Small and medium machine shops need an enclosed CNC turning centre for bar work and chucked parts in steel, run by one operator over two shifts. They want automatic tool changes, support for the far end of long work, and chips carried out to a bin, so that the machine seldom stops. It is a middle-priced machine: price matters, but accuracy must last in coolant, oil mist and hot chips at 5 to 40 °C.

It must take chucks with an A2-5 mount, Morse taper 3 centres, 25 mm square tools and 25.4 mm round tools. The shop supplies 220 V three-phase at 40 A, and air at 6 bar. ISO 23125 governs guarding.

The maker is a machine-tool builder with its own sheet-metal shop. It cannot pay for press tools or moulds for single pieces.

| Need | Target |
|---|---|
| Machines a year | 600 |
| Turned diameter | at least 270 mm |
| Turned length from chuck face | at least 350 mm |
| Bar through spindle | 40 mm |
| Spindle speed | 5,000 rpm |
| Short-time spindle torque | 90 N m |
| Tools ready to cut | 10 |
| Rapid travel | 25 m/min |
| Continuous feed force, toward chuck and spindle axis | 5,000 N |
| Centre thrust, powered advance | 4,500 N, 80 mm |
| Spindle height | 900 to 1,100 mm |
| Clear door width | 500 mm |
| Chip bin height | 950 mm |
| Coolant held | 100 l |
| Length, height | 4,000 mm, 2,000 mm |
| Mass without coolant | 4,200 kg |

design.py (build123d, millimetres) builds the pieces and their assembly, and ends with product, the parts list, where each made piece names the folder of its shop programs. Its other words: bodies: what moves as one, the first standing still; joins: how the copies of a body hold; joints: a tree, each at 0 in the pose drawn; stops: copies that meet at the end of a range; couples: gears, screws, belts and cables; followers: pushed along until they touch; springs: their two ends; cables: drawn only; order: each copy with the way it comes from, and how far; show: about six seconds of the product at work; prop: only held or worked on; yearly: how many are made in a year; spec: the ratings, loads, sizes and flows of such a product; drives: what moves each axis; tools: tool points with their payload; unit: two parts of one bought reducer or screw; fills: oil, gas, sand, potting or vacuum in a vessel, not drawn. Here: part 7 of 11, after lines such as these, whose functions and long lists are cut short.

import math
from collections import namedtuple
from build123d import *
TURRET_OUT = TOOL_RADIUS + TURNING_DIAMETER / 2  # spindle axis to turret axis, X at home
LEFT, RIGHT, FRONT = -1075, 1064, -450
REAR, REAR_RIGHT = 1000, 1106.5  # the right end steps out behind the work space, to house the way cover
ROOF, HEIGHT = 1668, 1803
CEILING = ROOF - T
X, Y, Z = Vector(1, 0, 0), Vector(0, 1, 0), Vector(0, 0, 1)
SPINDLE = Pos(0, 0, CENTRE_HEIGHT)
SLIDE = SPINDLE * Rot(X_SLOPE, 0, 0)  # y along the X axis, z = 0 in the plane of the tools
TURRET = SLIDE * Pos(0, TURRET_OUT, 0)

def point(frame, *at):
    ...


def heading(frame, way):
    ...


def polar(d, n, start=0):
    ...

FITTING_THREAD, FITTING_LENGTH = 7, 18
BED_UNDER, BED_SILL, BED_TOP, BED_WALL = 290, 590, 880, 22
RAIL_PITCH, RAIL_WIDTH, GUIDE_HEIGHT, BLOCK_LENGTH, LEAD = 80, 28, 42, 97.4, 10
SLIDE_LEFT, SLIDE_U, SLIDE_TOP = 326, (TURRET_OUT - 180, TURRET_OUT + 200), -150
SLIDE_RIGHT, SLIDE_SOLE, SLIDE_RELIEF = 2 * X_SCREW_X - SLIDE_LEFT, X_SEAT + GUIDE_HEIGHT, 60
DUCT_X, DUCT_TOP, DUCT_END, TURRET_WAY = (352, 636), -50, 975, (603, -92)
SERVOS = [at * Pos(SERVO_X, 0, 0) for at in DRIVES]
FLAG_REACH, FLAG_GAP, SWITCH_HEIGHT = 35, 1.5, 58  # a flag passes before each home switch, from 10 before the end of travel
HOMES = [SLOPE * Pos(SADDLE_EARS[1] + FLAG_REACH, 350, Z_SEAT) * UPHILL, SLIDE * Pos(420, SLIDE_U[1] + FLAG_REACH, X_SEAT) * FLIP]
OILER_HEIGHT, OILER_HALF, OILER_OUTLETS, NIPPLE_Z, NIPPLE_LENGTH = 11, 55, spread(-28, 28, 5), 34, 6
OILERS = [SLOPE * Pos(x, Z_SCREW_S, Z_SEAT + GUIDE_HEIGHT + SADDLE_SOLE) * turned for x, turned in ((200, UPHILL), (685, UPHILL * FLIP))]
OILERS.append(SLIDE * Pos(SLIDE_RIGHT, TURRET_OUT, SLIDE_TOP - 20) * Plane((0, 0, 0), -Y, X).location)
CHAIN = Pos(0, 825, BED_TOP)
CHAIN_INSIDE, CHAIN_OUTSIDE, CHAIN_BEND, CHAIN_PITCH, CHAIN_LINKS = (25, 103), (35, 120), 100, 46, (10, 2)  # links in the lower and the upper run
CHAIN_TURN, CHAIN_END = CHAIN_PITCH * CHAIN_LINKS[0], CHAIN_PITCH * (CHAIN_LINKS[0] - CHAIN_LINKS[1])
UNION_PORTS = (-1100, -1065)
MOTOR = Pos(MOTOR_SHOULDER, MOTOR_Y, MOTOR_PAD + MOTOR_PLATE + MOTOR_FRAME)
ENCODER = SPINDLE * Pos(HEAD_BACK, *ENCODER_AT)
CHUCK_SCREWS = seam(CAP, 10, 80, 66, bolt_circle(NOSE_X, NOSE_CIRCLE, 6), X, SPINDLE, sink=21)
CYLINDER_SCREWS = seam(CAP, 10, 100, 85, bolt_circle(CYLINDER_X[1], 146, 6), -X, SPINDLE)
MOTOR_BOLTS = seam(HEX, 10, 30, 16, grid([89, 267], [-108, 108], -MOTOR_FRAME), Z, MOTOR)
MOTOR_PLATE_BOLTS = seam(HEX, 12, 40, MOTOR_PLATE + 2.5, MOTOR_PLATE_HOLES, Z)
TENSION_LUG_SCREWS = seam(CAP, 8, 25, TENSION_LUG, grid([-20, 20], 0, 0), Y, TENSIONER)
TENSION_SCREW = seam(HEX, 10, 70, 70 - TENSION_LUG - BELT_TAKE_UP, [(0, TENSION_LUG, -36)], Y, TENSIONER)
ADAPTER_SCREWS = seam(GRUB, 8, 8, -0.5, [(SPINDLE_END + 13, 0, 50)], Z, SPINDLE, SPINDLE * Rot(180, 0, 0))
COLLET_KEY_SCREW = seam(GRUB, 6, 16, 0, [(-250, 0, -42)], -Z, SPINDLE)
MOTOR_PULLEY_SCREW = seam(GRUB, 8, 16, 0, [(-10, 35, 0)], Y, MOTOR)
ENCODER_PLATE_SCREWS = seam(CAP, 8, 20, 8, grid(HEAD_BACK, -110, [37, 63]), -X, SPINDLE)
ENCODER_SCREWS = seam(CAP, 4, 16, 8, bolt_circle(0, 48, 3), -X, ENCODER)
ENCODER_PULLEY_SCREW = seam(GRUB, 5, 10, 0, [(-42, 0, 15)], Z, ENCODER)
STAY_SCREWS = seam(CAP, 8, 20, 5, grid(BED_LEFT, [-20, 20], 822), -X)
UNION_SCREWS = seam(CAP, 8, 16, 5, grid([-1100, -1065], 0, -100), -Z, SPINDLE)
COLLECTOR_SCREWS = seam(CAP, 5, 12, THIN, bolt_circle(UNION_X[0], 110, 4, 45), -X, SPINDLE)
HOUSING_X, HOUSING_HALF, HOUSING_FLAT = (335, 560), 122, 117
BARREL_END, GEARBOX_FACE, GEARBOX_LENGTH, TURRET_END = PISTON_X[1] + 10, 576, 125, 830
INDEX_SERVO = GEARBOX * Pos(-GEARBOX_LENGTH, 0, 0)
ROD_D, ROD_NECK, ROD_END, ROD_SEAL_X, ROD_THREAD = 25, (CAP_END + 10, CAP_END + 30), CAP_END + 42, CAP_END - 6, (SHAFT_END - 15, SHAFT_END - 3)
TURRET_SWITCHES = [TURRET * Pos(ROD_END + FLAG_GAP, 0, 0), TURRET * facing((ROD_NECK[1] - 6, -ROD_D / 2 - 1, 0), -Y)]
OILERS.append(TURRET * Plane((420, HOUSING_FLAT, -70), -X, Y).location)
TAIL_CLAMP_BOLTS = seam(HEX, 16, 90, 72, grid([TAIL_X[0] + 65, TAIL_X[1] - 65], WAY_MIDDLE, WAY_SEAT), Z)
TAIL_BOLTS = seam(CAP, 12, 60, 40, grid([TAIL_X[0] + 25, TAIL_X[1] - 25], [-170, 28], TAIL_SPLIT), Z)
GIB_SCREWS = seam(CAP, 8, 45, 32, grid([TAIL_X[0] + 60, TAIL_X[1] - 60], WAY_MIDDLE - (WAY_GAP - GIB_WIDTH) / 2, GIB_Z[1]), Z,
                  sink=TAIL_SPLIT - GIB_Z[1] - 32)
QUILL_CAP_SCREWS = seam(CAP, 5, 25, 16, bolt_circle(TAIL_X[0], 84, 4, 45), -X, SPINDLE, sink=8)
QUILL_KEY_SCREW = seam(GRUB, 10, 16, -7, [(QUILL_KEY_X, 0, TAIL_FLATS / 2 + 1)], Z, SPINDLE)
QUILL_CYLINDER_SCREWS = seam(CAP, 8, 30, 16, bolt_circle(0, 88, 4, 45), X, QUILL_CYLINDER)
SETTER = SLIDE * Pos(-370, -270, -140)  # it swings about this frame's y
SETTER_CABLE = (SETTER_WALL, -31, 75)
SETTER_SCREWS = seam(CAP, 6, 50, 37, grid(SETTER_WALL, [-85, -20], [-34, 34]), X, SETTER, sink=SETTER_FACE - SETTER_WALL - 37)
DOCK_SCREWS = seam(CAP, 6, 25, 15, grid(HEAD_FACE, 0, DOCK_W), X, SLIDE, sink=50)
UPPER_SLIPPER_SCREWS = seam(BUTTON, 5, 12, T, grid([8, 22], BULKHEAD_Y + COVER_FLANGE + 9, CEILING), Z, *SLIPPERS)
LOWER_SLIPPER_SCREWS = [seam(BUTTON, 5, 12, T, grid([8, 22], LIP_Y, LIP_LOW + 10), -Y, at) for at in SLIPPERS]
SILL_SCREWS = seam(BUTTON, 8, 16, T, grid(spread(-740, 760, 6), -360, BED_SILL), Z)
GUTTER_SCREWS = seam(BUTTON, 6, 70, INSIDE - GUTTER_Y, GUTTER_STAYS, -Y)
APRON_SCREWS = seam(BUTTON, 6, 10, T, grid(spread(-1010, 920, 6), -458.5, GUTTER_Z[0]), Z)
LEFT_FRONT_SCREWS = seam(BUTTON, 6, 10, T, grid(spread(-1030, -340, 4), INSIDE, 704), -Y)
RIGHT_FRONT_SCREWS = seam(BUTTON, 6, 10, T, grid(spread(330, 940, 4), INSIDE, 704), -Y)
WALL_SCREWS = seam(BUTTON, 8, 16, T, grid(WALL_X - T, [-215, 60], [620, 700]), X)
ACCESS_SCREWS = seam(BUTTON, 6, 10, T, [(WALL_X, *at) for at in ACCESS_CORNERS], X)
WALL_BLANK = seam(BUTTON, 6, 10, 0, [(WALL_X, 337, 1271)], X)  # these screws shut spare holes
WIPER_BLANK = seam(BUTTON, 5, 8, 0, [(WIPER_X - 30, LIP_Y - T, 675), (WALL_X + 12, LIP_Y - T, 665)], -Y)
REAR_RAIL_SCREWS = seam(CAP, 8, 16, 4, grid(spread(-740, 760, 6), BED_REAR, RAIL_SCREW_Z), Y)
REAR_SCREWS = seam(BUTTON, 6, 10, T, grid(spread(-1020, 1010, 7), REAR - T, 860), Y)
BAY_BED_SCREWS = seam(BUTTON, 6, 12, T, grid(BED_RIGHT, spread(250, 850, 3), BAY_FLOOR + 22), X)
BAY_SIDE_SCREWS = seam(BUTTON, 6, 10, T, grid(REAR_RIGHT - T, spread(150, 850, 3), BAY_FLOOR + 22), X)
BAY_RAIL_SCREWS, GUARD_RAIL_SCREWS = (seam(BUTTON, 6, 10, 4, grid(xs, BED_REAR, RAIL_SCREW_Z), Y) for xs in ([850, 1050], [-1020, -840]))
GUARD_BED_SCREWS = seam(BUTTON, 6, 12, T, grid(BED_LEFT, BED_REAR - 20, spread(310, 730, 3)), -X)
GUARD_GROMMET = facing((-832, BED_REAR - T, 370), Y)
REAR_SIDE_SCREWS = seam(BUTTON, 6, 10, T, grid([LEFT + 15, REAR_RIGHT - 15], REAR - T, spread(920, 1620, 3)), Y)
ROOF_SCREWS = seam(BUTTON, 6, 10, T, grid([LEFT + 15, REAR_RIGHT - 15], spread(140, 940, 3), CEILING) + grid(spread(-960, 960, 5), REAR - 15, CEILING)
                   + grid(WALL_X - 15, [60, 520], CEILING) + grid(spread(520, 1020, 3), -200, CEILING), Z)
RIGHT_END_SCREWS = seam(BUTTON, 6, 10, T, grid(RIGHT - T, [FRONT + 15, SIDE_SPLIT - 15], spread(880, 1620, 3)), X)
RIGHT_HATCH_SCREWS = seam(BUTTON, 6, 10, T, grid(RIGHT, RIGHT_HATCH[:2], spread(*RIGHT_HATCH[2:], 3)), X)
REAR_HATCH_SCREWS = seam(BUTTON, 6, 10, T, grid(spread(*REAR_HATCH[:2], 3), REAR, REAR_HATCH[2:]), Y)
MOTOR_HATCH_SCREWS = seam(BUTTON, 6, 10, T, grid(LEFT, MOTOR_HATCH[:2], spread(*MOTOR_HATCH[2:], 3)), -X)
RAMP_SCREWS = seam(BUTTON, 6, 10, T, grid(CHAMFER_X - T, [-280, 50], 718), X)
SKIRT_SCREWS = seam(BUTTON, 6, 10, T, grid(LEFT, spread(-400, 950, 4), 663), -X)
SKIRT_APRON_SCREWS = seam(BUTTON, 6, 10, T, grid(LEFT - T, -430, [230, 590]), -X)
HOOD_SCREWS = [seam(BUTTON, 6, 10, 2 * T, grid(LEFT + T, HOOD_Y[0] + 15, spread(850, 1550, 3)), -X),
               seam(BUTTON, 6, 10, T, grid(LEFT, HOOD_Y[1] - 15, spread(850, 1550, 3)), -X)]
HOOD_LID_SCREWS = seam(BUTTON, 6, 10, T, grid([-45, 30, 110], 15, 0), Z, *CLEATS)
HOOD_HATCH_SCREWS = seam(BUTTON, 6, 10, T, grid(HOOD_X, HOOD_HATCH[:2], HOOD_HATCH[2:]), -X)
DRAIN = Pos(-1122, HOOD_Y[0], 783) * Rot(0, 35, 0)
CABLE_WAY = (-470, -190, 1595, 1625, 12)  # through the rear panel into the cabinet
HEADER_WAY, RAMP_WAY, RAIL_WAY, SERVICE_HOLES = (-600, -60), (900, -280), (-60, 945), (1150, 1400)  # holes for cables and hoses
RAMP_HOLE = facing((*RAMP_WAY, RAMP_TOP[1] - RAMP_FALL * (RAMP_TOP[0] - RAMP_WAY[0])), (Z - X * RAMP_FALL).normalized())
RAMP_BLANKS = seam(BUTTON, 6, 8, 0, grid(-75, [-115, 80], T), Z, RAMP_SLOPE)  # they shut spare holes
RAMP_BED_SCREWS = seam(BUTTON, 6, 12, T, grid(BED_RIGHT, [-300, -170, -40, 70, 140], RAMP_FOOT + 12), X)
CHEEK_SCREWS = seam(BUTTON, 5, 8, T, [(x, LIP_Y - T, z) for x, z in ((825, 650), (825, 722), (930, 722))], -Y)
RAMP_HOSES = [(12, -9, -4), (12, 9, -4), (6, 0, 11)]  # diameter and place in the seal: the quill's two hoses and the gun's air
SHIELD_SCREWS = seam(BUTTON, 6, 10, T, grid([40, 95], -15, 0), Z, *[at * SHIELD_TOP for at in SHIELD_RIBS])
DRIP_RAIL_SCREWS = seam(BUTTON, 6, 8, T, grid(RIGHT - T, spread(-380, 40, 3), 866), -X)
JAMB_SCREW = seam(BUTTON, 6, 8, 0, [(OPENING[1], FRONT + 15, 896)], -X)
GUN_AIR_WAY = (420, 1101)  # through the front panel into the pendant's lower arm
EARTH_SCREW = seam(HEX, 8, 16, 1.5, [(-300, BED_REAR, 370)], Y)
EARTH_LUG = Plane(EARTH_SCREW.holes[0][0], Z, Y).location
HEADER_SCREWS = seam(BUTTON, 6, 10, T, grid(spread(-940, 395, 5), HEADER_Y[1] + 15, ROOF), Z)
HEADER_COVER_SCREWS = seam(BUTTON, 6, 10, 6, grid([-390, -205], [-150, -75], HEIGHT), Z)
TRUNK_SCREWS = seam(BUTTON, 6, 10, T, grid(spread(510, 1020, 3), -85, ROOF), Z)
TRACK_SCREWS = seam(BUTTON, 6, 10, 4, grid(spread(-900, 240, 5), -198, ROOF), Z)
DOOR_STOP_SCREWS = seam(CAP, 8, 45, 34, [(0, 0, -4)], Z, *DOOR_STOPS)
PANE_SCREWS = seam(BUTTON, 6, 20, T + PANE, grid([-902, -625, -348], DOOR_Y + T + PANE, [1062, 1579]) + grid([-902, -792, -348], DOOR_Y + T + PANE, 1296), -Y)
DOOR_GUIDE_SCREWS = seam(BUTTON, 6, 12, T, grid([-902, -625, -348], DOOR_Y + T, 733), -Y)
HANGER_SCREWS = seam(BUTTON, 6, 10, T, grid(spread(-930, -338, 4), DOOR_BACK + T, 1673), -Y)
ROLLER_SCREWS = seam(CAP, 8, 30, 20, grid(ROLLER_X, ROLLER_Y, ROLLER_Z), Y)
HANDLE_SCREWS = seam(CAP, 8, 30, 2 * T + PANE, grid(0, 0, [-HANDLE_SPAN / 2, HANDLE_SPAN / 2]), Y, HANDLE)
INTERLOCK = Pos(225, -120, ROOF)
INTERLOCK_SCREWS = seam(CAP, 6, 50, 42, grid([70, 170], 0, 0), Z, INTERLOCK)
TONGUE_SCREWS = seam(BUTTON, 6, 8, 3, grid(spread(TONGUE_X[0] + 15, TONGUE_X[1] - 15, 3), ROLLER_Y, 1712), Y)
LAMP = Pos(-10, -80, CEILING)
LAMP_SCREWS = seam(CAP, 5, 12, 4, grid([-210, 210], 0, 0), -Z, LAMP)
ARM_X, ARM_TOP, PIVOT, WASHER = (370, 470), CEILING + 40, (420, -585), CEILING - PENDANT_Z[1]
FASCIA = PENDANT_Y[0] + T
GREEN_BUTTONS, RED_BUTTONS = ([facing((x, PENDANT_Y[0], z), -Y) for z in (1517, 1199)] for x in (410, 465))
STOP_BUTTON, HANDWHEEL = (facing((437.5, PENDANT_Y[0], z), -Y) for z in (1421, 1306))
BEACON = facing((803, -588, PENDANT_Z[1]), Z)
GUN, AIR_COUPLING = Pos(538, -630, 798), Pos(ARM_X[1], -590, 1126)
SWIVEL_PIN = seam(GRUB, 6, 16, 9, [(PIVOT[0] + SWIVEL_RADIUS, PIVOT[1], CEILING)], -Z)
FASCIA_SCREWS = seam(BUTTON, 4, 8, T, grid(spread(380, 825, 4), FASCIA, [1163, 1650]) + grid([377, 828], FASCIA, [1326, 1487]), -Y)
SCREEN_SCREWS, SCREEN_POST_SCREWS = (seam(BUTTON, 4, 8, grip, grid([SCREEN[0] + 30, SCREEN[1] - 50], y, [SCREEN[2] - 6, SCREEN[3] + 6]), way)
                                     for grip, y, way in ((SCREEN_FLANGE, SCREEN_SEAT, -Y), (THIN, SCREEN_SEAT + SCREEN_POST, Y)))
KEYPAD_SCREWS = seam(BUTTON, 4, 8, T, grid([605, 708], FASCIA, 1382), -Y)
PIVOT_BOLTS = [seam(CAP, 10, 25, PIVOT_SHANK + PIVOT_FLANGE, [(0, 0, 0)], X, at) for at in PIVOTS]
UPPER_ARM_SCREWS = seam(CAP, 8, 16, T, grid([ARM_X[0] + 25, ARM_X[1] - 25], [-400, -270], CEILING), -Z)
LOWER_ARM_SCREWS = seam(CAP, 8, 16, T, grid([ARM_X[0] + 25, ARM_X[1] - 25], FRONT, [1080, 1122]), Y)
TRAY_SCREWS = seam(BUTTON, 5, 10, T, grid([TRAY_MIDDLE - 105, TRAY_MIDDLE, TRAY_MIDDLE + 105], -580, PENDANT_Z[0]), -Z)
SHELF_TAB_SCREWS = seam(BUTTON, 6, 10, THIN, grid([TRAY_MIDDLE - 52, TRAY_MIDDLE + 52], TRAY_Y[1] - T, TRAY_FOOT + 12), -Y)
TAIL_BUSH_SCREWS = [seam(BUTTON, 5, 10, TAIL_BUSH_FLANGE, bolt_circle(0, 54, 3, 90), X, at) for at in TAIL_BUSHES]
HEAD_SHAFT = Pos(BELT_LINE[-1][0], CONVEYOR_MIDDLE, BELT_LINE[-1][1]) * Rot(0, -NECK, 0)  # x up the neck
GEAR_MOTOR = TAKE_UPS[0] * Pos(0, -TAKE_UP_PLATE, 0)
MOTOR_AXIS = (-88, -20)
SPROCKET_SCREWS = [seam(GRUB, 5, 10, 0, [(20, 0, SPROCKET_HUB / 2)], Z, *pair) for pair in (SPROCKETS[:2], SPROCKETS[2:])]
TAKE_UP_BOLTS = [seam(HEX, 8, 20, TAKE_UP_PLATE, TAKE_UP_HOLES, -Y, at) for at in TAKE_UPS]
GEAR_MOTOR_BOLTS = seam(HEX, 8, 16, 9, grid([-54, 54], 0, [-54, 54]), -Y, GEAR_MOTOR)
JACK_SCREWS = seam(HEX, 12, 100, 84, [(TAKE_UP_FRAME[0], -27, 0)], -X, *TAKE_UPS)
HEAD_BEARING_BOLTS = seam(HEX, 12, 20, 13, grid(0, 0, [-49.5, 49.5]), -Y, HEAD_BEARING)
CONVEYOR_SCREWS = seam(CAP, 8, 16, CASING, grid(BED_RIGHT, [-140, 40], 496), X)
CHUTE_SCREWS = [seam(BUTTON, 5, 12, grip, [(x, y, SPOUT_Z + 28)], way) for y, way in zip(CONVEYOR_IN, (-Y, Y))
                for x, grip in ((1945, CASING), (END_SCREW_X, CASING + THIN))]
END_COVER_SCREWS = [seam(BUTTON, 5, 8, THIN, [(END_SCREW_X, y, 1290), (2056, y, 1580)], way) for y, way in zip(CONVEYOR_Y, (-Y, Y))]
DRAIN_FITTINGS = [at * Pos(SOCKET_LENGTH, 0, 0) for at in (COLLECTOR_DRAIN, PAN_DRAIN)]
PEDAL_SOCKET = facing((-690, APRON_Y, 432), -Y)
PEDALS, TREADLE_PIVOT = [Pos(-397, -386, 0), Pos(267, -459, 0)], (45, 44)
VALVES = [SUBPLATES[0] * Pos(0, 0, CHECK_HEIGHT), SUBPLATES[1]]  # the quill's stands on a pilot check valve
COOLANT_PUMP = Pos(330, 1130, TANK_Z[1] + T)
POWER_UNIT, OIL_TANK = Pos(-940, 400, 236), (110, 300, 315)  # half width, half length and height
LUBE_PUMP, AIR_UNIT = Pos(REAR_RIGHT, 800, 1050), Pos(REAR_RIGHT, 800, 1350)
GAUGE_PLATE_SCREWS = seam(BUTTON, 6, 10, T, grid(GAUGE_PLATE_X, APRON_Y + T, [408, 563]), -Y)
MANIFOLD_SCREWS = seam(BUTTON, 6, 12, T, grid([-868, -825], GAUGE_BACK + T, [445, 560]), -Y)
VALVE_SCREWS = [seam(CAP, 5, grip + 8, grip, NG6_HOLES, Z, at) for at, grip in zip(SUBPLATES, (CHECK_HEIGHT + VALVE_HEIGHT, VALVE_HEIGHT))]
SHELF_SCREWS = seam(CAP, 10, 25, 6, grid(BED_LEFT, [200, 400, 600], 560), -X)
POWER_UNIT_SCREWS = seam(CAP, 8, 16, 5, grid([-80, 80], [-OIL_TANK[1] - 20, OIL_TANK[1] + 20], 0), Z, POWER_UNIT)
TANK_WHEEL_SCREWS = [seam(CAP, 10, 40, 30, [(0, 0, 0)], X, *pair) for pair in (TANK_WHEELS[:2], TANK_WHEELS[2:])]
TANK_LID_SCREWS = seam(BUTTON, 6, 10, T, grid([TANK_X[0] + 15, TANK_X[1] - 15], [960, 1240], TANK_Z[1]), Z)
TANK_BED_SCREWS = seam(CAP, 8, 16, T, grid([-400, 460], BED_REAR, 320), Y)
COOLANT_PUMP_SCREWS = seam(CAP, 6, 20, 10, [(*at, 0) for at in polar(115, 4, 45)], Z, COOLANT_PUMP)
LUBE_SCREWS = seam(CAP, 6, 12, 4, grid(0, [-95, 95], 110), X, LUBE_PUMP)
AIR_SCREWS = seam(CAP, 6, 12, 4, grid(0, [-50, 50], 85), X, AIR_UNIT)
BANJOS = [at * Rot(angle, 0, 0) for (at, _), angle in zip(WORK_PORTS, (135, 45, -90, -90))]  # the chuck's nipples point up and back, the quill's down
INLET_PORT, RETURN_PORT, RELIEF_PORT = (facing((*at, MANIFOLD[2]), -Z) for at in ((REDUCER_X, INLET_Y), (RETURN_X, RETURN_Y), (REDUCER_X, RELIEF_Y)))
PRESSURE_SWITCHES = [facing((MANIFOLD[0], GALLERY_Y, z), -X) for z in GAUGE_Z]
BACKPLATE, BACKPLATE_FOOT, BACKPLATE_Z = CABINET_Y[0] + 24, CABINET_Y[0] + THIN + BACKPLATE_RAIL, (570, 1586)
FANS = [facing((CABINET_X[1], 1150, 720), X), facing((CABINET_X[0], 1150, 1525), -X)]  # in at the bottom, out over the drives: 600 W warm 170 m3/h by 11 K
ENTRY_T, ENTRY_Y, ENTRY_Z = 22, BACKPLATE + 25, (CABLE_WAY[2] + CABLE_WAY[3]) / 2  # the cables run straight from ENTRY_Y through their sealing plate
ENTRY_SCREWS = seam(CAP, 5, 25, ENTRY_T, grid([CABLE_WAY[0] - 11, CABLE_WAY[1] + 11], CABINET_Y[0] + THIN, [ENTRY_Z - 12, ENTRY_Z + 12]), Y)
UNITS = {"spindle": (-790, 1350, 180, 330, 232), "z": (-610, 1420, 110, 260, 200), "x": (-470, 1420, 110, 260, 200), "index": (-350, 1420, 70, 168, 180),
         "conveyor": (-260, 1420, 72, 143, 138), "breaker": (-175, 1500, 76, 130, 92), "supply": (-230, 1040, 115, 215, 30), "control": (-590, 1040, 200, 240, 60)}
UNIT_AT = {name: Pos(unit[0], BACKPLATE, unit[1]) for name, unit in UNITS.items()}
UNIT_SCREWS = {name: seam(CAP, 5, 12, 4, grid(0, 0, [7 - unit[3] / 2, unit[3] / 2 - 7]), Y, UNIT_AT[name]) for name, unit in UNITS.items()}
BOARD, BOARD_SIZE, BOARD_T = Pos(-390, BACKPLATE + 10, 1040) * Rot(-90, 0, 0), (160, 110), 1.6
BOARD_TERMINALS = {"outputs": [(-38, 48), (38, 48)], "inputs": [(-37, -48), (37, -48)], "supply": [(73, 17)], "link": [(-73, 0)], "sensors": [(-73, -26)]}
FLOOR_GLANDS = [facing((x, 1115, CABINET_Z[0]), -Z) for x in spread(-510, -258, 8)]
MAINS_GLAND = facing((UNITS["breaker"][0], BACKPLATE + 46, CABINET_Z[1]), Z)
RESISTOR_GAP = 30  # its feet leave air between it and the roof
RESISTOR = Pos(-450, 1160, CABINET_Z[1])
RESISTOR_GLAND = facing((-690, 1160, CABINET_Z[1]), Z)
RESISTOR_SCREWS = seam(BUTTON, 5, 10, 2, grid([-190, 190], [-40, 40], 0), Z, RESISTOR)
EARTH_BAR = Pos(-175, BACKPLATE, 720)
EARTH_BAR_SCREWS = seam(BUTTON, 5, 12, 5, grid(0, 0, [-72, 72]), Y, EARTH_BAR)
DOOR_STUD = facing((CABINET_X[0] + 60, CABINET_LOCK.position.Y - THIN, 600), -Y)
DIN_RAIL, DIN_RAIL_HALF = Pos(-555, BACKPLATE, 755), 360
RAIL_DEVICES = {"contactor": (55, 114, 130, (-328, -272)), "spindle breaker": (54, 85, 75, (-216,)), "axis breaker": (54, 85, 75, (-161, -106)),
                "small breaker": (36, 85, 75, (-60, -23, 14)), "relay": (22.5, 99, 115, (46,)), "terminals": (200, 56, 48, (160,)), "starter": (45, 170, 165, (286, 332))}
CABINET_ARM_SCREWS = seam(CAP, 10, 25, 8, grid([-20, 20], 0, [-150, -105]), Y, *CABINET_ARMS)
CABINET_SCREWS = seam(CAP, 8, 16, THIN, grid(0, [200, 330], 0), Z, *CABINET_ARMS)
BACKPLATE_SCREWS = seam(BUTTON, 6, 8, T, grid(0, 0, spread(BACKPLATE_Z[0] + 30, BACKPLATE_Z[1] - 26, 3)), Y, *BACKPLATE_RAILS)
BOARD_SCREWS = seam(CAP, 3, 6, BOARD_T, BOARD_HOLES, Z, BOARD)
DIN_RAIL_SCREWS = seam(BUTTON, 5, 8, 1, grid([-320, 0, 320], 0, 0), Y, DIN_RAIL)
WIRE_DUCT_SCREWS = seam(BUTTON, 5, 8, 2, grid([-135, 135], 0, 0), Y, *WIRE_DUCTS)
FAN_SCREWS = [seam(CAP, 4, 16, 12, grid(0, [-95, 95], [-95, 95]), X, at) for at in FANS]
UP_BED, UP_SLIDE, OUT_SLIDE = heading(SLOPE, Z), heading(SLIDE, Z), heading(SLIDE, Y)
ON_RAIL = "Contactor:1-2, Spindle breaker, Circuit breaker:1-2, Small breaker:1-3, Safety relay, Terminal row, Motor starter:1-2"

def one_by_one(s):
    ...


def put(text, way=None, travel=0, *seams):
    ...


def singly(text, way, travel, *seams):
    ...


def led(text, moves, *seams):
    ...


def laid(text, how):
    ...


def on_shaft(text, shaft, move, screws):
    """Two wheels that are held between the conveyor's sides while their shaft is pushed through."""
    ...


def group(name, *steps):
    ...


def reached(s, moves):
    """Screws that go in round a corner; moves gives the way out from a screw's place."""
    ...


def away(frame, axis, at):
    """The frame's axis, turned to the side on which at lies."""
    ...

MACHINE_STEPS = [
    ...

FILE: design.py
    put("Motor plate", Z, 50), put("Plate washer:1-4", Z, 20, MOTOR_PLATE_BOLTS), put("Tension lug", Y, 20, TENSION_LUG_SCREWS), put("Tension nut", Y, 20, TENSION_SCREW),
    put("Spindle motor, Spindle motor shaft", Z, 50, MOTOR_BOLTS),
    put("Motor pulley", -X, 90, MOTOR_PULLEY_SCREW), laid("Spindle belt", "wound"),
    group("encoder", put("Encoder plate"), put("Encoder, Encoder shaft", X, 50, ENCODER_SCREWS), put("Encoder pulley", -X, 40, ENCODER_PULLEY_SCREW)),
    put("@encoder", -X, 60, ENCODER_PLATE_SCREWS), laid("Encoder belt", "wound"),
    put("Cylinder adapter", -X, 40), put("Thread pad:1", Z, 15), put("Thread pad:2", -Z, 15, *one_by_one(ADAPTER_SCREWS)),
    put("Chuck cylinder, Chuck piston, Rotary union", -X, 40, CYLINDER_SCREWS),
    put("Union stay", -Z, 40, STAY_SCREWS, UNION_SCREWS),
    group("collector", put("Coolant collector"), put("Collector end", -X, 20), singly("Weld socket:1, Hose fitting:1", -Z, 20)), put("@collector", -X, 30, COLLECTOR_SCREWS),
    put("Draw tube", X, 660), put("Collet chuck", X, 70, CHUCK_SCREWS), put("Collet", X, 120, COLLET_KEY_SCREW), put("Workpiece", X, 60),
    group("tailstock base", put("Tailstock base"), put("Tailstock gib", -Z, 20, GIB_SCREWS)),
    put("@tailstock base", Z, 40, TAIL_CLAMP_BOLTS), put("Dowel pin:9-10", Z, 20), group("quill cap", put("Quill cap"), laid("Quill O-ring", "opened")),
    group("tailstock", put("Tailstock body"), put("Quill cylinder, Quill piston rod", X, 60, QUILL_CYLINDER_SCREWS), put("Quill", -X, 210, QUILL_KEY_SCREW),
          put("@quill cap", -X, 40, QUILL_CAP_SCREWS), put("Grease nipple", Y + Z, 20), put("Breather", Y - Z, 20), put("Live centre", -X, 90)),
    led("@tailstock", [Z * 14, -Y * 300], TAIL_BOLTS),
]

ENCLOSURE_STEPS = [
    group("head wall", put("Wiper frame"), put("Lower head wall", -X, 20), put("Upper head wall", -X, 40), put("Way wiper:1", X, 30),
          put("Wall plug", X, 20), put("Gland nut:1", -X, 20)),
    led("@head wall", [X * 360, Z * 120], WALL_SCREWS, WALL_BLANK, WIPER_BLANK), put("Access plate", X, 20, ACCESS_SCREWS),
    led("Lower slipper:1", [-Z * 50, -Y * 120], LOWER_SLIPPER_SCREWS[0]),
    put("Setter dock", X, 70, DOCK_SCREWS), put("Dock plug", X, 20), led("Setter drive, Setter arm", [X * 70, UP_SLIDE * 450], *one_by_one(SETTER_SCREWS)),
    group("pan", put("Sill"), put("Front ramp cheek", -Z, 20), singly("Chip ramp, Rear ramp cheek", Y, 130), put("Shield rib:1-3", Y + Z, 60),
          put("Hose seal", heading(RAMP_HOLE, X), 20, RAMP_BLANKS)),
    put("@pan", -Y, 580, SILL_SCREWS, RAMP_BED_SCREWS), put("Sill shield", Z, 100, SHIELD_SCREWS),
    put("Rear rail", Y, 40, REAR_RAIL_SCREWS), put("Rail grommet", Z, 20), put("Earth lug", Y, 20, EARTH_SCREW),
    put("Bay pan", X, 320, BAY_RAIL_SCREWS), reached(BAY_BED_SCREWS, lambda at: [X * 20, Z * 25, X * 300]),
    put("Belt guard", -X, 300, GUARD_RAIL_SCREWS), reached(GUARD_BED_SCREWS, lambda at: [-X * 20, -Y * 60, -X * 300]), put("Grommet:2", Y, 20),
    put("Power unit shelf", -X, 40, SHELF_SCREWS), put("Power unit", -X, 250, POWER_UNIT_SCREWS),
    group("left front panel", put("Left front panel"), put("Left door baffle", Z, 20)),
    put("@left front panel", -Y, 250, LEFT_FRONT_SCREWS), put("Left end panel", -X, 140),
    group("right rear panel", put("Right rear panel"), put("Fixed way cover", -X, 60), put("Way wiper:2", -X, 40), put("Weld nut:1-4, Small grommet:1-2", -X, 20)),
    put("@right rear panel", X, 465, CHEEK_SCREWS, BAY_SIDE_SCREWS), led("Lower slipper:2", [-Z * 50, -Y * 40, Z * 520, -Y * 300], LOWER_SLIPPER_SCREWS[1]),
    group("right front panel", put("Right front panel"), put("Right door baffle", -Z, 20), put("Jamb plug", -X, 20, JAMB_SCREW)),
    put("@right front panel", -Y, 280, RIGHT_FRONT_SCREWS), put("Small grommet:3", -Y, 20),
    group("upper arm", put("Upper arm"), singly("Weld nut M10:1, Arm cap", -Y, 60)), put("@upper arm", Z, 80, UPPER_ARM_SCREWS), put("Lower arm", -Y, 30),
    put("Weld nut M10:2", -Z, 30),
    reached(LOWER_ARM_SCREWS, lambda at: [Y * 60, -X * 300]),
    group("right end panel", put("Right end panel"), put("Drip rail", -X, 20, DRIP_RAIL_SCREWS)),
    put("@right end panel", X, 100, RIGHT_END_SCREWS, RAMP_SCREWS), put("Rear panel", Y, 40, REAR_SCREWS, REAR_SIDE_SCREWS),
    group("roof", put("Roof"), put("Lock plate, Stop nut", -Z, 20), put("Grommet:1", -Z, 20), put("Lamp", -Z, 30, LAMP_SCREWS)), put("@roof", Z, 70, ROOF_SCREWS),
    led("Upper slipper:1", [Y * 40, -Z * 120, Y * 300, X * 450, Y * 120]), led("Upper slipper:2", [Y * 40, -Z * 200, Y * 420], UPPER_SLIPPER_SCREWS),
    put("Right hatch", X, 20, RIGHT_HATCH_SCREWS), put("Rear hatch", Y, 20, REAR_HATCH_SCREWS), put("Lube pump, Air unit", X, 30, LUBE_SCREWS, AIR_SCREWS),
    put("Left skirt", -X, 250, SKIRT_SCREWS), put("Motor hatch", -X, 20, MOTOR_HATCH_SCREWS),
    group("gauges", put("Manifold"), put("Pilot check valve", Y, 20), put("Solenoid valve:1-2", Y, 20, *VALVE_SCREWS), put("Hose fitting:3-5", -Z, 20),
          put("Banjo fitting:1, Banjo fitting:3, Oil plug:3-4, Pressure switch:1-2", -X, 15), put("Banjo fitting:2, Banjo fitting:4", X, 10),
          put("Gauge plate", -Y, 20, MANIFOLD_SCREWS), put("Gauge:1-2, Reducing valve:1-2", -Y, 100)),
    group("apron", put("Apron"), put("@gauges", Y, 30, GAUGE_PLATE_SCREWS), put("Cable gland", -Y, 20), put("Gland nut:2", Y, 20)),
    put("@apron", -Y, 260, SKIRT_APRON_SCREWS),
    group("gutter", put("Gutter"), put("Gutter end:1", -X, 20), put("Gutter end:2", X, 20), put("Gutter stay:1-3, Guide post:1-5", Z, 80), put("Guide rod", Z, 30),
          put("Gutter spout:1-2", Y, 20), led("Door guide", [X * 1250, Z * 50])),
    put("@gutter", -Y, 70, GUTTER_SCREWS), reached(APRON_SCREWS, lambda at: [Z * 15, -Y * 37, Z * 100]),
    group("hood", put("Hood"), put("Hood floor", -Z, 20), put("Hood cleat:1-2", Z, 40), put("Drain elbow", -Y, 20), put("Drain nut", Y, 60)),
    put("@hood", -X, 140), [{"put": s.copies, "path": [[-30, 0, 0], [0, inward, 0]]} for s, inward in zip(HOOD_SCREWS, (60, -60))],
    put("Hood hatch", -X, 30, HOOD_HATCH_SCREWS), put("Hood lid", Z, 30, HOOD_LID_SCREWS),
    put("Door track", Z, 30, TRACK_SCREWS), put("Buffer:1-2", Z, 40, DOOR_STOP_SCREWS), put("Door interlock, Interlock bolt", Z, 40, INTERLOCK_SCREWS),
    group("door liner", put("Door liner"), put("Weld nut:5-13", Y, 20)), group("door hanger", put("Door hanger"), put("Weld nut M8:9-10", -Y, 20)),
    group("door", put("Door"), singly("Door pane, @door liner", Y, 40, PANE_SCREWS), put("Door handle", -Y, 20, HANDLE_SCREWS),
          put("@door hanger", Y, 20, HANGER_SCREWS), put("Door roller:1-2", Y, 20, ROLLER_SCREWS), put("Interlock tongue", Z, 30, TONGUE_SCREWS)),
    put("@door", Z, 60, DOOR_GUIDE_SCREWS),
    group("header", put("Header"), put("Header end:1", -X, 20), put("Header end:2", X, 20)), put("@header", Z, 90, HEADER_SCREWS),
    put("Header cover", Z, 20, HEADER_COVER_SCREWS),
    group("trunk", put("Trunk"), put("Trunk end:1", -X, 20), put("Trunk end:2", X, 20)), put("@trunk", Z, 50, TRUNK_SCREWS),
]

PENDANT_STEPS = [
    group("pendant case", put("Pendant case"), led("Small weld nut:1-3", [Z * 30, -Y * 80]), put("Screen post:1-4", -Y, 90, SCREEN_POST_SCREWS)),
    put("@pendant case", -Y, 100), put("Pivot washer:1-2", -Y, 70), singly("Disc spring:1, Pivot bush:1", -Z, 20),
    singly("Disc spring:2, Pivot bush:2", Z, 20, *PIVOT_BOLTS, SWIVEL_PIN),
    put("Beacon, Beacon cap", Z, 20), put("Panel nut:7", -Z, 20), put("Air coupling", X, 20), put("Screen, Screen glass", -Y, 40, SCREEN_SCREWS),
    group("fascia", put("Fascia"), put("Keypad", Y, 20, KEYPAD_SCREWS),
          put("Green button:1-2, Red button:1-2", -Y, 50), put("Stop button, Stop collar", -Y, 50), put("Handwheel base, Handwheel", -Y, 50),
          put("Panel nut:1-6", Y, 50)),
    put("@fascia", -Y, 50, FASCIA_SCREWS),
    group("tool tray", put("Tool tray"), put("Tray post", Z, 20), put("Gun holster", -X, 20)), put("Tray back", -Z, 20, TRAY_SCREWS),
    put("@tool tray", -Y, 30, SHELF_TAB_SCREWS),
    led("Air gun, Air gun lance", [Z * 32, -Y * 60]),
]

SERVICE_STEPS = [
    group("head shaft", put("Head shaft"), put("Sprocket key:1-2, Head shaft key", heading(HEAD_SHAFT, Z), 20)),
    group("tail shaft", put("Tail shaft"), put("Sprocket key:3-4", Z, 20)),
    *[group(f"tail bush {k}", put(f"Tail bush:{k}"), laid(f"Tail O-ring:{k}", "opened")) for k in (1, 2)],
    *[group(f"conveyor side {k}", put(f"Conveyor side:{k}"),
            put(f"Belt track:{k}, Return track:{k}, Upper hold-down:{k}, Lower hold-down:{k}, Weld nut M8:{4 * k - 3}-{4 * k}", way, 20)) for k, way in ((1, Y), (2, -Y))],
    group("chute", put("Chute"), put("Chute cheek", Y, 20), put("Small weld nut:4-7", Z, 30)),
    group("conveyor", put("@conveyor side 1"), put("Conveyor floor, Conveyor lid", Y, 30), put("@conveyor side 2", Y, 80), put("Lifting eye:1-2", Z, 30),
          singly("Drip pan, Weld socket:2, Hose fitting:2", -Z, 90), put("Take-up frame:1", -Y, 60), singly("Take-up frame:2, Take-up plate:2", Y, 60, TAKE_UP_BOLTS[1]),
          put("Head bearing, Head bearing insert", Y, 50, HEAD_BEARING_BOLTS), put("@tail bush 2", Y, 20, TAIL_BUSH_SCREWS[1]),
          put("@head shaft", -Y, 340), on_shaft("Sprocket:1-2", "Head shaft, Sprocket key:1-2, Head shaft key", X * 200, SPROCKET_SCREWS[0]),
          put("@tail shaft", -Y, 300), on_shaft("Sprocket:3-4", "Tail shaft, Sprocket key:3-4", Z * 140, SPROCKET_SCREWS[1]),
          put("@tail bush 1", -Y, 30, TAIL_BUSH_SCREWS[0]), put("Take-up plate:1", -Y, 160, TAKE_UP_BOLTS[0]), laid("Chip belt", "threaded"),
          put("Jack nut:1-2", heading(HEAD_SHAFT, -X), 20, JACK_SCREWS),
          put("Conveyor gear case, Conveyor output, Conveyor motor, Conveyor fan cover", -Y, 150),
          reached(GEAR_MOTOR_BOLTS, lambda at: [-Y * 17, away(GEAR_MOTOR, Z, at) * 35, -Y * 150]),
          put("Conveyor end cover", X, 60, *END_COVER_SCREWS), put("@chute", -Z, 45, *CHUTE_SCREWS)),
    put("@conveyor", X, 1700, CONVEYOR_SCREWS),
    group("tank lid", put("Tank lid"), put("Weld nut:14-17", -Z, 20)),
    group("tank", put("Tank"), put("Tank screen", Y, 400), put("Tank end:1", -Y, 20), put("Tank end:2", Y, 20), put("Weld nut M10:3-4", X, 40), put("Weld nut M10:5-6", -X, 40),
          put("Tank wheel:1-2", -X, 20, TANK_WHEEL_SCREWS[0]),
          put("Tank wheel:3-4", X, 20, TANK_WHEEL_SCREWS[1]), put("@tank lid", Z, 20, TANK_LID_SCREWS), put("Coolant pump", Z, 200, COOLANT_PUMP_SCREWS)),
    put("@tank", Y, 1250, TANK_BED_SCREWS),
    group("cabinet", put("Cabinet"), put("Cable entry", Y, 300, ENTRY_SCREWS),
          put("Cabinet floor", -Z, 30), put("Cabinet roof", Z, 30), led("Small weld nut:8-11", [-Z * 30, Y * 300]),
          put("Backplate rail:1-2", Y, 300), put("Cable gland:2-9", -Z, 20), put("Gland nut:3-10", Z, 20),
          put("Cable gland:10, Mains gland, Braking resistor", Z, 20, RESISTOR_SCREWS), put("Gland nut:11, Mains gland nut", -Z, 20)),
    put("Cabinet arm:1-2", Y, 30), put("Arm gusset:1-2", Y - Z, 30, CABINET_ARM_SCREWS), put("@cabinet", Y, 300),
    reached(CABINET_SCREWS, lambda at: [Z * 40, Y * 300]),
    group("backplate", put("Backplate"), put("Spindle drive, Z drive, X drive, Index drive, Conveyor inverter, Main breaker, Power supply, Controller", Y, 20,
                                             *UNIT_SCREWS.values()),
          put("Board post:1-6, DIN rail, Wire duct:1-5", Y, 20, DIN_RAIL_SCREWS, WIRE_DUCT_SCREWS), put("IO board", Y, 20, BOARD_SCREWS),
          singly(ON_RAIL, X, 2 * DIN_RAIL_HALF), put("Earth bar", Y, 20, EARTH_BAR_SCREWS)),
    put("@backplate", Y, 290, BACKPLATE_SCREWS), put("Filter fan:1", X, 80, FAN_SCREWS[0]), put("Filter fan:2", -X, 80, FAN_SCREWS[1]),
    put("Panel nut:8", -X, 20), put("Isolator", X, 80),
    group("cabinet door", put("Cabinet door"), put("Earth stud", -Y, 30), put("Lock housing, Lock cam", -Y, 30), put("Panel nut:9", Y, 25), put("Cabinet seal", -Y, 30)),
    led("@cabinet door", [-X * 15, Y * 30]), *[put(f"Hinge pin leaf:{k}, Hinge eye leaf:{k}", -X, 20) for k in (1, 2)],
    put("Chuck pedal guard, Pedal base:1, Treadle:1", -Y, 150), put("Tailstock pedal guard, Pedal base:2, Treadle:2", -Y, 150),
]


# ---- Cables and hoses. A station is (point, direction) on the frame, or (point, direction, body).
CABLE, EARTH, HOSE, AIR_LINE, OIL_LINE = "black rubber", "#8fae2a plastic", "#4a4036 plastic", "#2f6db5 plastic", "white plastic"


def line(d, finish, *stations):
    return {"d": d, "finish": finish, "through": [[body[0] if body else "frame", list(at), list(way)] for at, way, *body in stations]}


def station(frame, at, way, *body):
    return (point(frame, *at), heading(frame, way), *body)


def unit_end(name, side, dx=0):
    """On the top (1) or the bottom (-1) of a unit in the cabinet."""
    x, z, _, height, depth = UNITS[name]
    return (x + dx, BACKPLATE + min(depth / 2, 90), z + side * (height / 2 - 14))


def rail_end(name, k=0, dx=0, side=1):
    """On the top (1) or the bottom (-1) of the k-th such device on the rail."""
    _, height, depth, middles = RAIL_DEVICES[name]
    return point(DIN_RAIL, middles[k] + dx, max(25, depth - 90), side * height / 2)


def jumper(d, a, b):
    """In a loop from one device on the rail to another."""
    out = Z if a.Z > DIN_RAIL.position.Z else -Z
    return line(d, CABLE, (a, out + Y), ((a + b) / 2 + out * 35 + Y * 50, b - a), (b, -out - Y))


def wire(d, top, bottom):
    """From a unit down over the ducts to another."""
    (x0, _, z0), (x1, _, z1), clear_y = top, bottom, BACKPLATE + 85
    return line(d, CABLE, (top, Y * 0.5 - Z), ((x0, clear_y, z0 - 45), -Z), ((x1, clear_y, z1 + 45), -Z), (bottom, -Y * 0.5 - Z))


def from_top(k, name, dx=0):
    """The k-th cable's way from a unit through the rear panel; the controller's cables rise between the drives."""
    x, start, y = CABLE_WAY[0] + 20 + 16 * k, unit_end(name, 1, dx), BACKPLATE + 30 + 11 * k
    between = {"control": [((start[0], BACKPLATE + 100, 1185), Y + Z), ((-540, y, 1290), Z), ((-540, y, 1550), Z)],
               "spindle": [((at, start[1], ENTRY_Z), X) for at in (start[0] + 50, x - 60)]}
    return (start, Z), *between.get(name, []), ((x, ENTRY_Y, ENTRY_Z), -Y), ((x, REAR - 30, ENTRY_Z), -Y)


def from_relay(k, dx):
    """The k-th cable's way from the safety relay through the rear panel."""
    return (rail_end("relay", dx=dx), Y + Z), *[((dx - 590, BACKPLATE + 100, z), Z) for z in (920, 1185)], *from_top(k, "control")[2:]


def floor_terminal(k):
    return 24 * k - 90


def from_floor(k):
    """The k-th cable's way from the terminals through its gland in the cabinet's floor."""
    x, y, z = FLOOR_GLANDS[k].position
    return (rail_end("terminals", dx=floor_terminal(k), side=-1), Y * 0.5 - Z), ((x, y, 640), -Z), ((x, y, z - 30), -Z)


def board_end(name, k=0):
    return point(BOARD, *BOARD_TERMINALS[name][k], BOARD_T)


def from_board(k, name, block=0):
    """The k-th cable's way from a terminal block of the IO board through the rear panel."""
    start = board_end(name, block)
    return (start, Y), ((start.X, BACKPLATE + 100, 1185), Z), *from_top(k, "control")[2:]


def earth_end(k):
    return station(EARTH_BAR, (0, 9, 54 - 12 * k), -Y)


def round_left(k):
    """From under the cabinet through the belt guard, and along the bed's left end."""
    through = [station(GUARD_GROMMET, (x, *polar(20, 4, 45)[k]), -X) for x in (20, -15)]
    return ((-760, 985, 320 + 12 * k), -X), *through, ((-812, 760, 400 + 14 * k), -Y), ((-812, -100, 400 + 14 * k), -Y)


def past_cover(k):
    return ((-775, 700, 1600 - 14 * k), -Y), ((-775, 450, 1600 - 14 * k), -Y)


def into_header(k):
    x, y = (middle + d for middle, d in zip(HEADER_WAY, polar(20, 4, 20)[k]))
    return *past_cover(k), ((x, y, CEILING - 30), Z), ((x, y, ROOF + 10), Z), ((x + 120, y, 1760), X)


def into_pendant(dy):
    """Along the header and the upper arm, and down beside the pivot."""
    x = PIVOT[0] - 28
    return ((300, dy - 70, 1765), X), ((x, -150, 1735 - dy), -Y - Z), ((x, -215, 1686 - dy), -Y), ((x, -555, 1690 - dy), -Y), ((x, PIVOT[1] + dy, 1650), -Z)


def z_loop(k):
    """Through the drag chain, whose bend follows the saddle, and up its left side."""
    y, low, r = 33 - 9.5 * k, CHAIN_OUTSIDE[0] / 2, CHAIN_BEND
    moving = [((CHAIN_TURN, y, low), X), ((CHAIN_TURN + r, y, low + r), Z), ((CHAIN_TURN, y, low + 2 * r), -X), ((CHAIN_END, y, low + 2 * r), -X),
              ((CHAIN_END - r, y, low + 3 * r), Z)]
    return station(CHAIN, (-10, y, low), X), *[station(CHAIN, at, way, "saddle") for at, way in moving]


def oil_line(k, outlet, *stations):
    """From a metering valve of the k-th manifold."""
    body = "cross slide" if k >= 2 else "saddle"
    return line(4, OIL_LINE, *[(*at, body) for at in (station(OILERS[k], (OILER_OUTLETS[outlet], 24, OILER_HEIGHT / 2), Y), *stations)])


def oiler_end(k, side, way):
    return station(OILERS[k], (side * OILER_HALF, 0, OILER_HEIGHT / 2), X * way, "cross slide" if k >= 2 else "saddle")


def nipple(block, side):
    return station(block, (side * (BLOCK_LENGTH / 2 + NIPPLE_LENGTH), 0, NIPPLE_Z), X * -side)


def under_slide(outlet, *stations):
    """From the cross slide's manifold round its edge. What goes on past the right rail lies close under the sole, clear of rail and screw cover."""
    u, (*spots, end) = TURRET_OUT - OILER_OUTLETS[outlet], stations
    across = [station(SLIDE, (x, u + du, SLIDE_SOLE - drop), way) for x, du, drop, way in spots]
    return oil_line(2, outlet, station(SLIDE, (SLIDE_RIGHT - 7, u, SLIDE_SOLE - 6), -X), *across, end)


def x_loop(k):
    """From the saddle under the top cover, through the cross slide, to the turret."""
    dx, dz = polar(26, 7)[k]
    return (*z_loop(k + 2), station(SLIDE, (388 + dx, 900 + dz, -300), Z, "saddle"), station(SLIDE, (480, 780, TURRET_WAY[1] + dz), X - Y, "saddle"),
            *[station(SLIDE, (TURRET_WAY[0] + dx, u, TURRET_WAY[1] + dz), -Y, "cross slide") for u in (SLIDE_U[1] + 20, TURRET_OUT + HOUSING_HALF - 4)])


def through_right(z, way):
    return [((REAR_RIGHT + way * dx, 640, z), X * way) for dx in (-25, 12)]


def through_ramp(k):
    return [station(RAMP_HOLE, (x, *RAMP_HOSES[k][1:]), X) for x in (-20, 25)]


# Each unit has its own breaker; the five drives hang behind the two contactors.
BRANCHES = {"spindle": ("spindle breaker", 0), "z": ("axis breaker", 0), "x": ("axis breaker", 1), "index": ("small breaker", 0),
            "conveyor": ("small breaker", 1), "supply": ("small breaker", 2)}
MOTOR_DRIVES = [name for name in BRANCHES if name != "supply"]
CABINET_WIRES = [
    *[wire(10, unit_end("breaker", -1, dx), end) for dx, end in ((-25, rail_end("contactor")), (0, rail_end(*BRANCHES["supply"], -10)), (25, rail_end("starter")))],
    jumper(10, rail_end("contactor", side=-1), rail_end("contactor", 1, side=-1)),
    *[jumper(8, rail_end("contactor", 1), rail_end(*BRANCHES[name], -10)) for name in MOTOR_DRIVES],
    jumper(6, rail_end("starter", 0, -10), rail_end("starter", 1, -10)),
    *[wire(10 if name == "spindle" else 7, unit_end(name, -1), rail_end(*breaker, 10)) for name, breaker in BRANCHES.items()],
    *[jumper(8, rail_end("starter", k, side=-1), rail_end("terminals", dx=dx, side=-1)) for k, dx in enumerate((-84, 36))],
    *[jumper(4, rail_end("relay", side=-1), rail_end("contactor", k, 20, -1)) for k in (0, 1)],

    *[wire(4, unit_end(name, -1, -22), rail_end("relay")) for name in MOTOR_DRIVES],
    wire(9, unit_end("conveyor", -1, 12), rail_end("terminals", dx=floor_terminal(6))),  # the inverter's output, to the conveyor motor's terminals
    jumper(5, rail_end("relay", dx=8), rail_end("terminals", dx=-92)),
    wire(6, unit_end("supply", -1, -30), rail_end("terminals", dx=75)), wire(6, unit_end("control", -1, 40), rail_end("terminals", dx=-75)),
    *[wire(8, board_end("outputs", k), rail_end("terminals", dx=20 * k - 55)) for k in (0, 1)],
    *[wire(4, board_end("outputs", 1), rail_end("starter", k, 15)) for k in (0, 1)],
    *[line(8, CABLE, (board_end("inputs", k), Y), ((-410 + 15 * k, BACKPLATE + 85, 940), -Z), (rail_end("terminals", dx=15 * k - 15), -Y * 0.5 - Z)) for k in (0, 1)],
    line(6, CABLE, (board_end("supply"), Y), station(UNIT_AT["supply"], (-40, 30, -77), -Y)),
    line(5, CABLE, (board_end("link"), Y), station(UNIT_AT["control"], (80, 60, -90), -Y)),
    line(5, CABLE, (unit_end("control", 1, -96), Y + Z), ((-725, BACKPLATE + 90, 1160), -X), (unit_end("spindle", -1, 25), Z)),
    *[line(5, CABLE, (unit_end("control", 1, -70 + 6 * k), Y + Z), ((-630 + 20 * k, BACKPLATE + 120 + 8 * k, 1200), X + Z), (unit_end(name, -1, 25), Z))
      for k, name in enumerate(MOTOR_DRIVES[1:])],
    line(20, CABLE, station(MAINS_GLAND, (34, 0, 0), -X), (unit_end("breaker", 1), -Z)),
    line(6, EARTH, *[station(MAINS_GLAND, (x, 0, 0), -X) for x in (34, -15)], ((-175, 1140, 1570), -Z), ((-175, 1140, 900), -Z), earth_end(0)),
    line(6, EARTH, (rail_end("terminals", dx=90), Y + Z), ((-305, 1135, 835), Z), ((-245, 1135, 865), X), ((-182, 1135, 835), -Z), earth_end(1)),
    line(6, EARTH, station(DOOR_STUD, (3, 0, 3), Z, "cabinet door"), ((-880, 1200, 640), -Y), ((-780, 1160, 560), X), ((-260, 1160, 560), X), earth_end(9)),
    line(9, CABLE, (unit_end("spindle", 1, -70), Z), station(RESISTOR_GLAND, (-14, 0, 0), X), station(RESISTOR_GLAND, (28, 0, 0), X), station(RESISTOR, (-178, 0, RESISTOR_GAP + 45), X)),
    *[line(5, CABLE, station(FANS[k], (-70, 0, 60), -X), *over, ((-340 - 20 * k, 1125, 850), -Z), (rail_end("terminals", dx=40 - 15 * k), -Y - Z))
      for k, over in enumerate(([((-160, 1150, 840), Z), ((-240, 1150, 890), -X)], [*[((-895, 1150, z), -Z) for z in (1560, 1100)], ((-700, 1170, 900), X)]))],
]

MACHINE_CABLES = [
    line(14, CABLE, *from_top(0, "spindle"), station(MOTOR, (175, 0, 188), -Z)),
    line(12, CABLE, *from_top(1, "z"), ((-340, 620, 1200), -Z), station(SERVOS[0], (-119, 230, 72), -Y), station(SERVOS[0], (-119, 13, 72), -Y)),
    line(10, CABLE, *from_top(2, "control", -80), *into_header(0), *into_pendant(2.5), ((520, -575, 1360), X - Z, "pendant"), ((580, FASCIA + 8, 1320), -Y, "pendant")),
    line(6, CABLE, *from_relay(14, 4), *into_header(3), *into_pendant(-6), station(STOP_BUTTON, (-32, 0, 9.5), -Z, "pendant")),
    line(7, CABLE, *from_relay(3, -5), *into_header(1), ((280, -48, 1735), X), station(INTERLOCK, (125, 20, 22), -Y)),
    line(6, CABLE, *from_board(4, "outputs", 1), *into_header(2), station(LAMP, (-150, 0, 0), -Z)),
    line(6, CABLE, *from_top(5, "control", -20), *past_cover(4), ((-650, -200, 1200), -Z), station(ENCODER, (46, 0, 0), -X)),
    line(5, CABLE, *from_board(6, "outputs", 1), *past_cover(5), ((-500, -330, 1100), -Z), ((-434, -290, 760), Y), ((-434, -195, 745), Y),
         station(SETTER, SETTER_CABLE, X)),
    line(5, CABLE, *from_board(7, "inputs"), ((-280, 800, 1000), -Z), ((-150, 758, BED_TOP + 6), X), ((720, 758, BED_TOP + 6), X),
         station(HOMES[0], (180, -25, SWITCH_HEIGHT), -X), station(HOMES[0], (48, 0, SWITCH_HEIGHT), -X)),
    line(12, CABLE, *from_top(8, "x"), ((-270, 960, 1200), -Z), *z_loop(0), ((380, 915, 1400), X + Z, "saddle"),
         station(SERVOS[1], (-290, -30, 0), Y + Z, "saddle"), station(SERVOS[1], (-236, 0, 20), X, "saddle")),
    line(5, CABLE, *from_board(9, "inputs"), ((-250, 945, 1200), -Z), *z_loop(1), station(SLIDE, (382, 830, -290), Z, "saddle"),
         station(HOMES[1], (58, -50, SWITCH_HEIGHT), Y, "saddle"), station(HOMES[1], (48, 0, SWITCH_HEIGHT), -X, "saddle")),
    line(9, CABLE, *from_top(10, "index"), ((-230, 930, 1200), -Z), *x_loop(0), station(TURRET, (700, 95, -40), X, "cross slide"),
         station(INDEX_SERVO, (-62, 0, -40), Z, "cross slide")),
    line(5, CABLE, *from_board(11, "inputs"), ((-210, 915, 1200), -Z), *x_loop(1), station(TURRET, (BARREL_END + 70, 70, -60), X, "cross slide"),
         station(TURRET_SWITCHES[0], (64, 16, -14), Z - Y, "cross slide"), station(TURRET_SWITCHES[0], (48, 0, 0), -X, "cross slide")),
    line(5, CABLE, *from_board(15, "sensors"), ((-120, 860, 1200), -Z), *x_loop(6), station(TURRET, (BARREL_END + 20, 50, -105), X - Y, "cross slide"),
         station(TURRET, (ROD_NECK[1] - 6, -80, -35), Z, "cross slide"), station(TURRET_SWITCHES[1], (48, 0, 0), -X, "cross slide")),
    *[line(6, CABLE, *from_board(12 + k, "outputs"), ((0, 975, 1640), X), ((800, 975, 1640), X), ((940, 640, z + 120), -Z), *through_right(z + 6, 1), end)
      for k, (z, end) in enumerate(zip(SERVICE_HOLES, (station(LUBE_PUMP, (50, -85, 70), Y), station(AIR_UNIT, (50, -60, 50), Y))))],
    line(10, CABLE, *from_floor(0), *round_left(0)[:3], ((-900, 780, 600), Z), station(POWER_UNIT, (0, 177.5, OIL_TANK[2] + 125), -Y)),
    *[line(8, CABLE, *from_floor(1 + k), *round_left(1 + k), station(at, (-14, 0, 60), X)) for k, at in enumerate(VALVES)],
    *[line(5, CABLE, station(valve, (14, 0, 60), X), station(valve, (125, 0, 20), -Z), station(at, (55, 0, 0), -X)) for valve, at in zip(VALVES, PRESSURE_SWITCHES)],
    line(10, HOSE, *from_floor(3), *round_left(3), ((-803, -380, 380), -Y), ((-745, -420, 385), X), station(PEDAL_SOCKET, (-14, 0, 0), X),
         station(PEDAL_SOCKET, (26, 0, 0), X), ((-653, -520, 388), X - Z * 2), ((-620, -540, 215), X - Z * 5), ((-546, -530, 95), X * 2 + Y - Z),
         ((-505, -400, 40), Y), ((-470, -260, 12), X), station(PEDALS[0], (0, 66, 12), -Y)),
    line(10, HOSE, *from_floor(4), ((-495, 1000, 280), -Y), ((-495, 850, 270), -Y), ((267, -160, 270), -Y), ((267, -290, 150), -Z), station(PEDALS[1], (0, 66, 12), -Y)),
    line(6, EARTH, (earth_end(8)[0], Y), ((-190, 1115, 658), -X), *from_floor(7)[1:], ((-300, 960, 430), -Y), station(EARTH_LUG, (30, 0, 4), -X)),
    line(9, CABLE, *from_floor(5), ((-50, 1130, 420), X), station(COOLANT_PUMP, (-70, 0, 200), X)),
    line(9, CABLE, *from_floor(6), ((-60, 1090, 400), X), ((300, 990, 450), X), ((700, 990, 460), X), ((980, 850, 480), -Y), ((1000, -100, 500), -Y),
         ((1093, -212, 503), X), ((1332, -215, 493), X * 5 + Z), ((1538, -215, 583), X + Z), ((1735, -235, 862), X + Z * 2), ((1782, -275, 1110), Z),
         station(GEAR_MOTOR, (-285, MOTOR_AXIS[0], -110), X)),
]

PENDANT_WIRES = [
    *[line(4, CABLE, station(at, (8 - depth, 9.5, 0), Y, "pendant"), ((500 + 10 * k, -590, 1330 - 15 * k), X - Z, "pendant"),
           ((530 + 10 * k, FASCIA + 8, 1290 - 15 * k), -Y, "pendant"))
      for k, (at, depth) in enumerate([*[(at, 40) for at in (*GREEN_BUTTONS, *RED_BUTTONS)], (HANDWHEEL, 30)])],
    line(4, CABLE, station(BEACON, (-14, 0, 0), -X, "pendant"), ((800, -585, 1400), -Z, "pendant"), ((795, FASCIA + 8, 1350), -Y, "pendant")),
    line(6, CABLE, ((660, FASCIA + 14, 1430), Y, "pendant"), ((660, FASCIA + 8, 1360), -Y, "pendant")),
]

HOSES = [
    line(10, HOSE, station(AIR_COUPLING, (11, 0, -56), -Z), ((517, -600, 574), -Z), ((520, -620, 204), -Z), ((550, -720, 24), -Y - Z * 0.5), ((443, -830, 8), -X),
         ((345, -720, 88), Y + Z), ((450, -645, 304), X + Z * 2.5), ((535, -630, 631), Z), station(GUN, (0, 0, -30), Z, "pendant")),
    line(6, AIR_LINE, station(AIR_UNIT, (13, -60, 25), -Y), *[((REAR_RIGHT + 8.5, 675, z), -Z) for z in (1300, 420)], ((1020, 600, 380), -Y), ((985, 150, 540), -Y),
         ((945, -200, 560), -Y), *through_ramp(2), ((900, FRONT + 15, 950), Z), ((520, FRONT + 25, GUN_AIR_WAY[1]), -X),
         *[((GUN_AIR_WAY[0], FRONT + dy, GUN_AIR_WAY[1]), -Y) for dy in (8, -20)], station(AIR_COUPLING, (-8, 0, 0), X)),
    line(25, OIL_LINE, station(DRAIN, (48, -42, 0), X), ((-1020, -488, 712), X - Z)),
    *[line(14, CABLE, station(POWER_UNIT, (70 - 30 * k, -260, OIL_TANK[2] + 30), -Y), ((at.position.X, -60, 460), -Y - Z), ((at.position.X, -270, 320), -Y),
           station(at, (FITTING_LENGTH, 0, 0), -X)) for k, at in enumerate((INLET_PORT, RETURN_PORT))],
    line(10, OIL_LINE, station(RELIEF_PORT, (FITTING_LENGTH, 0, 0), X), station(RELIEF_PORT, (35, 0, 0), X), ((-825, -330, 345), Y), ((-825, -200, 335), Y),
         ((-835, 40, 520), Y + Z), ((-842, 85, 590), Y), station(POWER_UNIT, (95, -278, OIL_TANK[2]), -Z)),
    *[line(12, CABLE, station(at, (7, 30, 0), Y), ((at.position.X, -315, 576), Y), ((-950 + 100 * k, -220, 660), Z), ((-1000 + 30 * k, -200, 860), Z - X),
           station(SPINDLE, (UNION_PORTS[k], -43, -80), Y)) for k, at in enumerate(BANJOS[:2])],
    line(12, OIL_LINE, station(SPINDLE, (UNION_PORTS[0], 43, -80), Y), ((-1040, 150, 830), X - Z), station(POWER_UNIT, (-80, -170, OIL_TANK[2]), -Z)),
    line(14, OIL_LINE, station(DRAIN_FITTINGS[0], (FITTING_LENGTH, 0, 0), X), ((-1140, -120, 800), -Y), station(DRAIN, (0, 10, 0), -Y)),
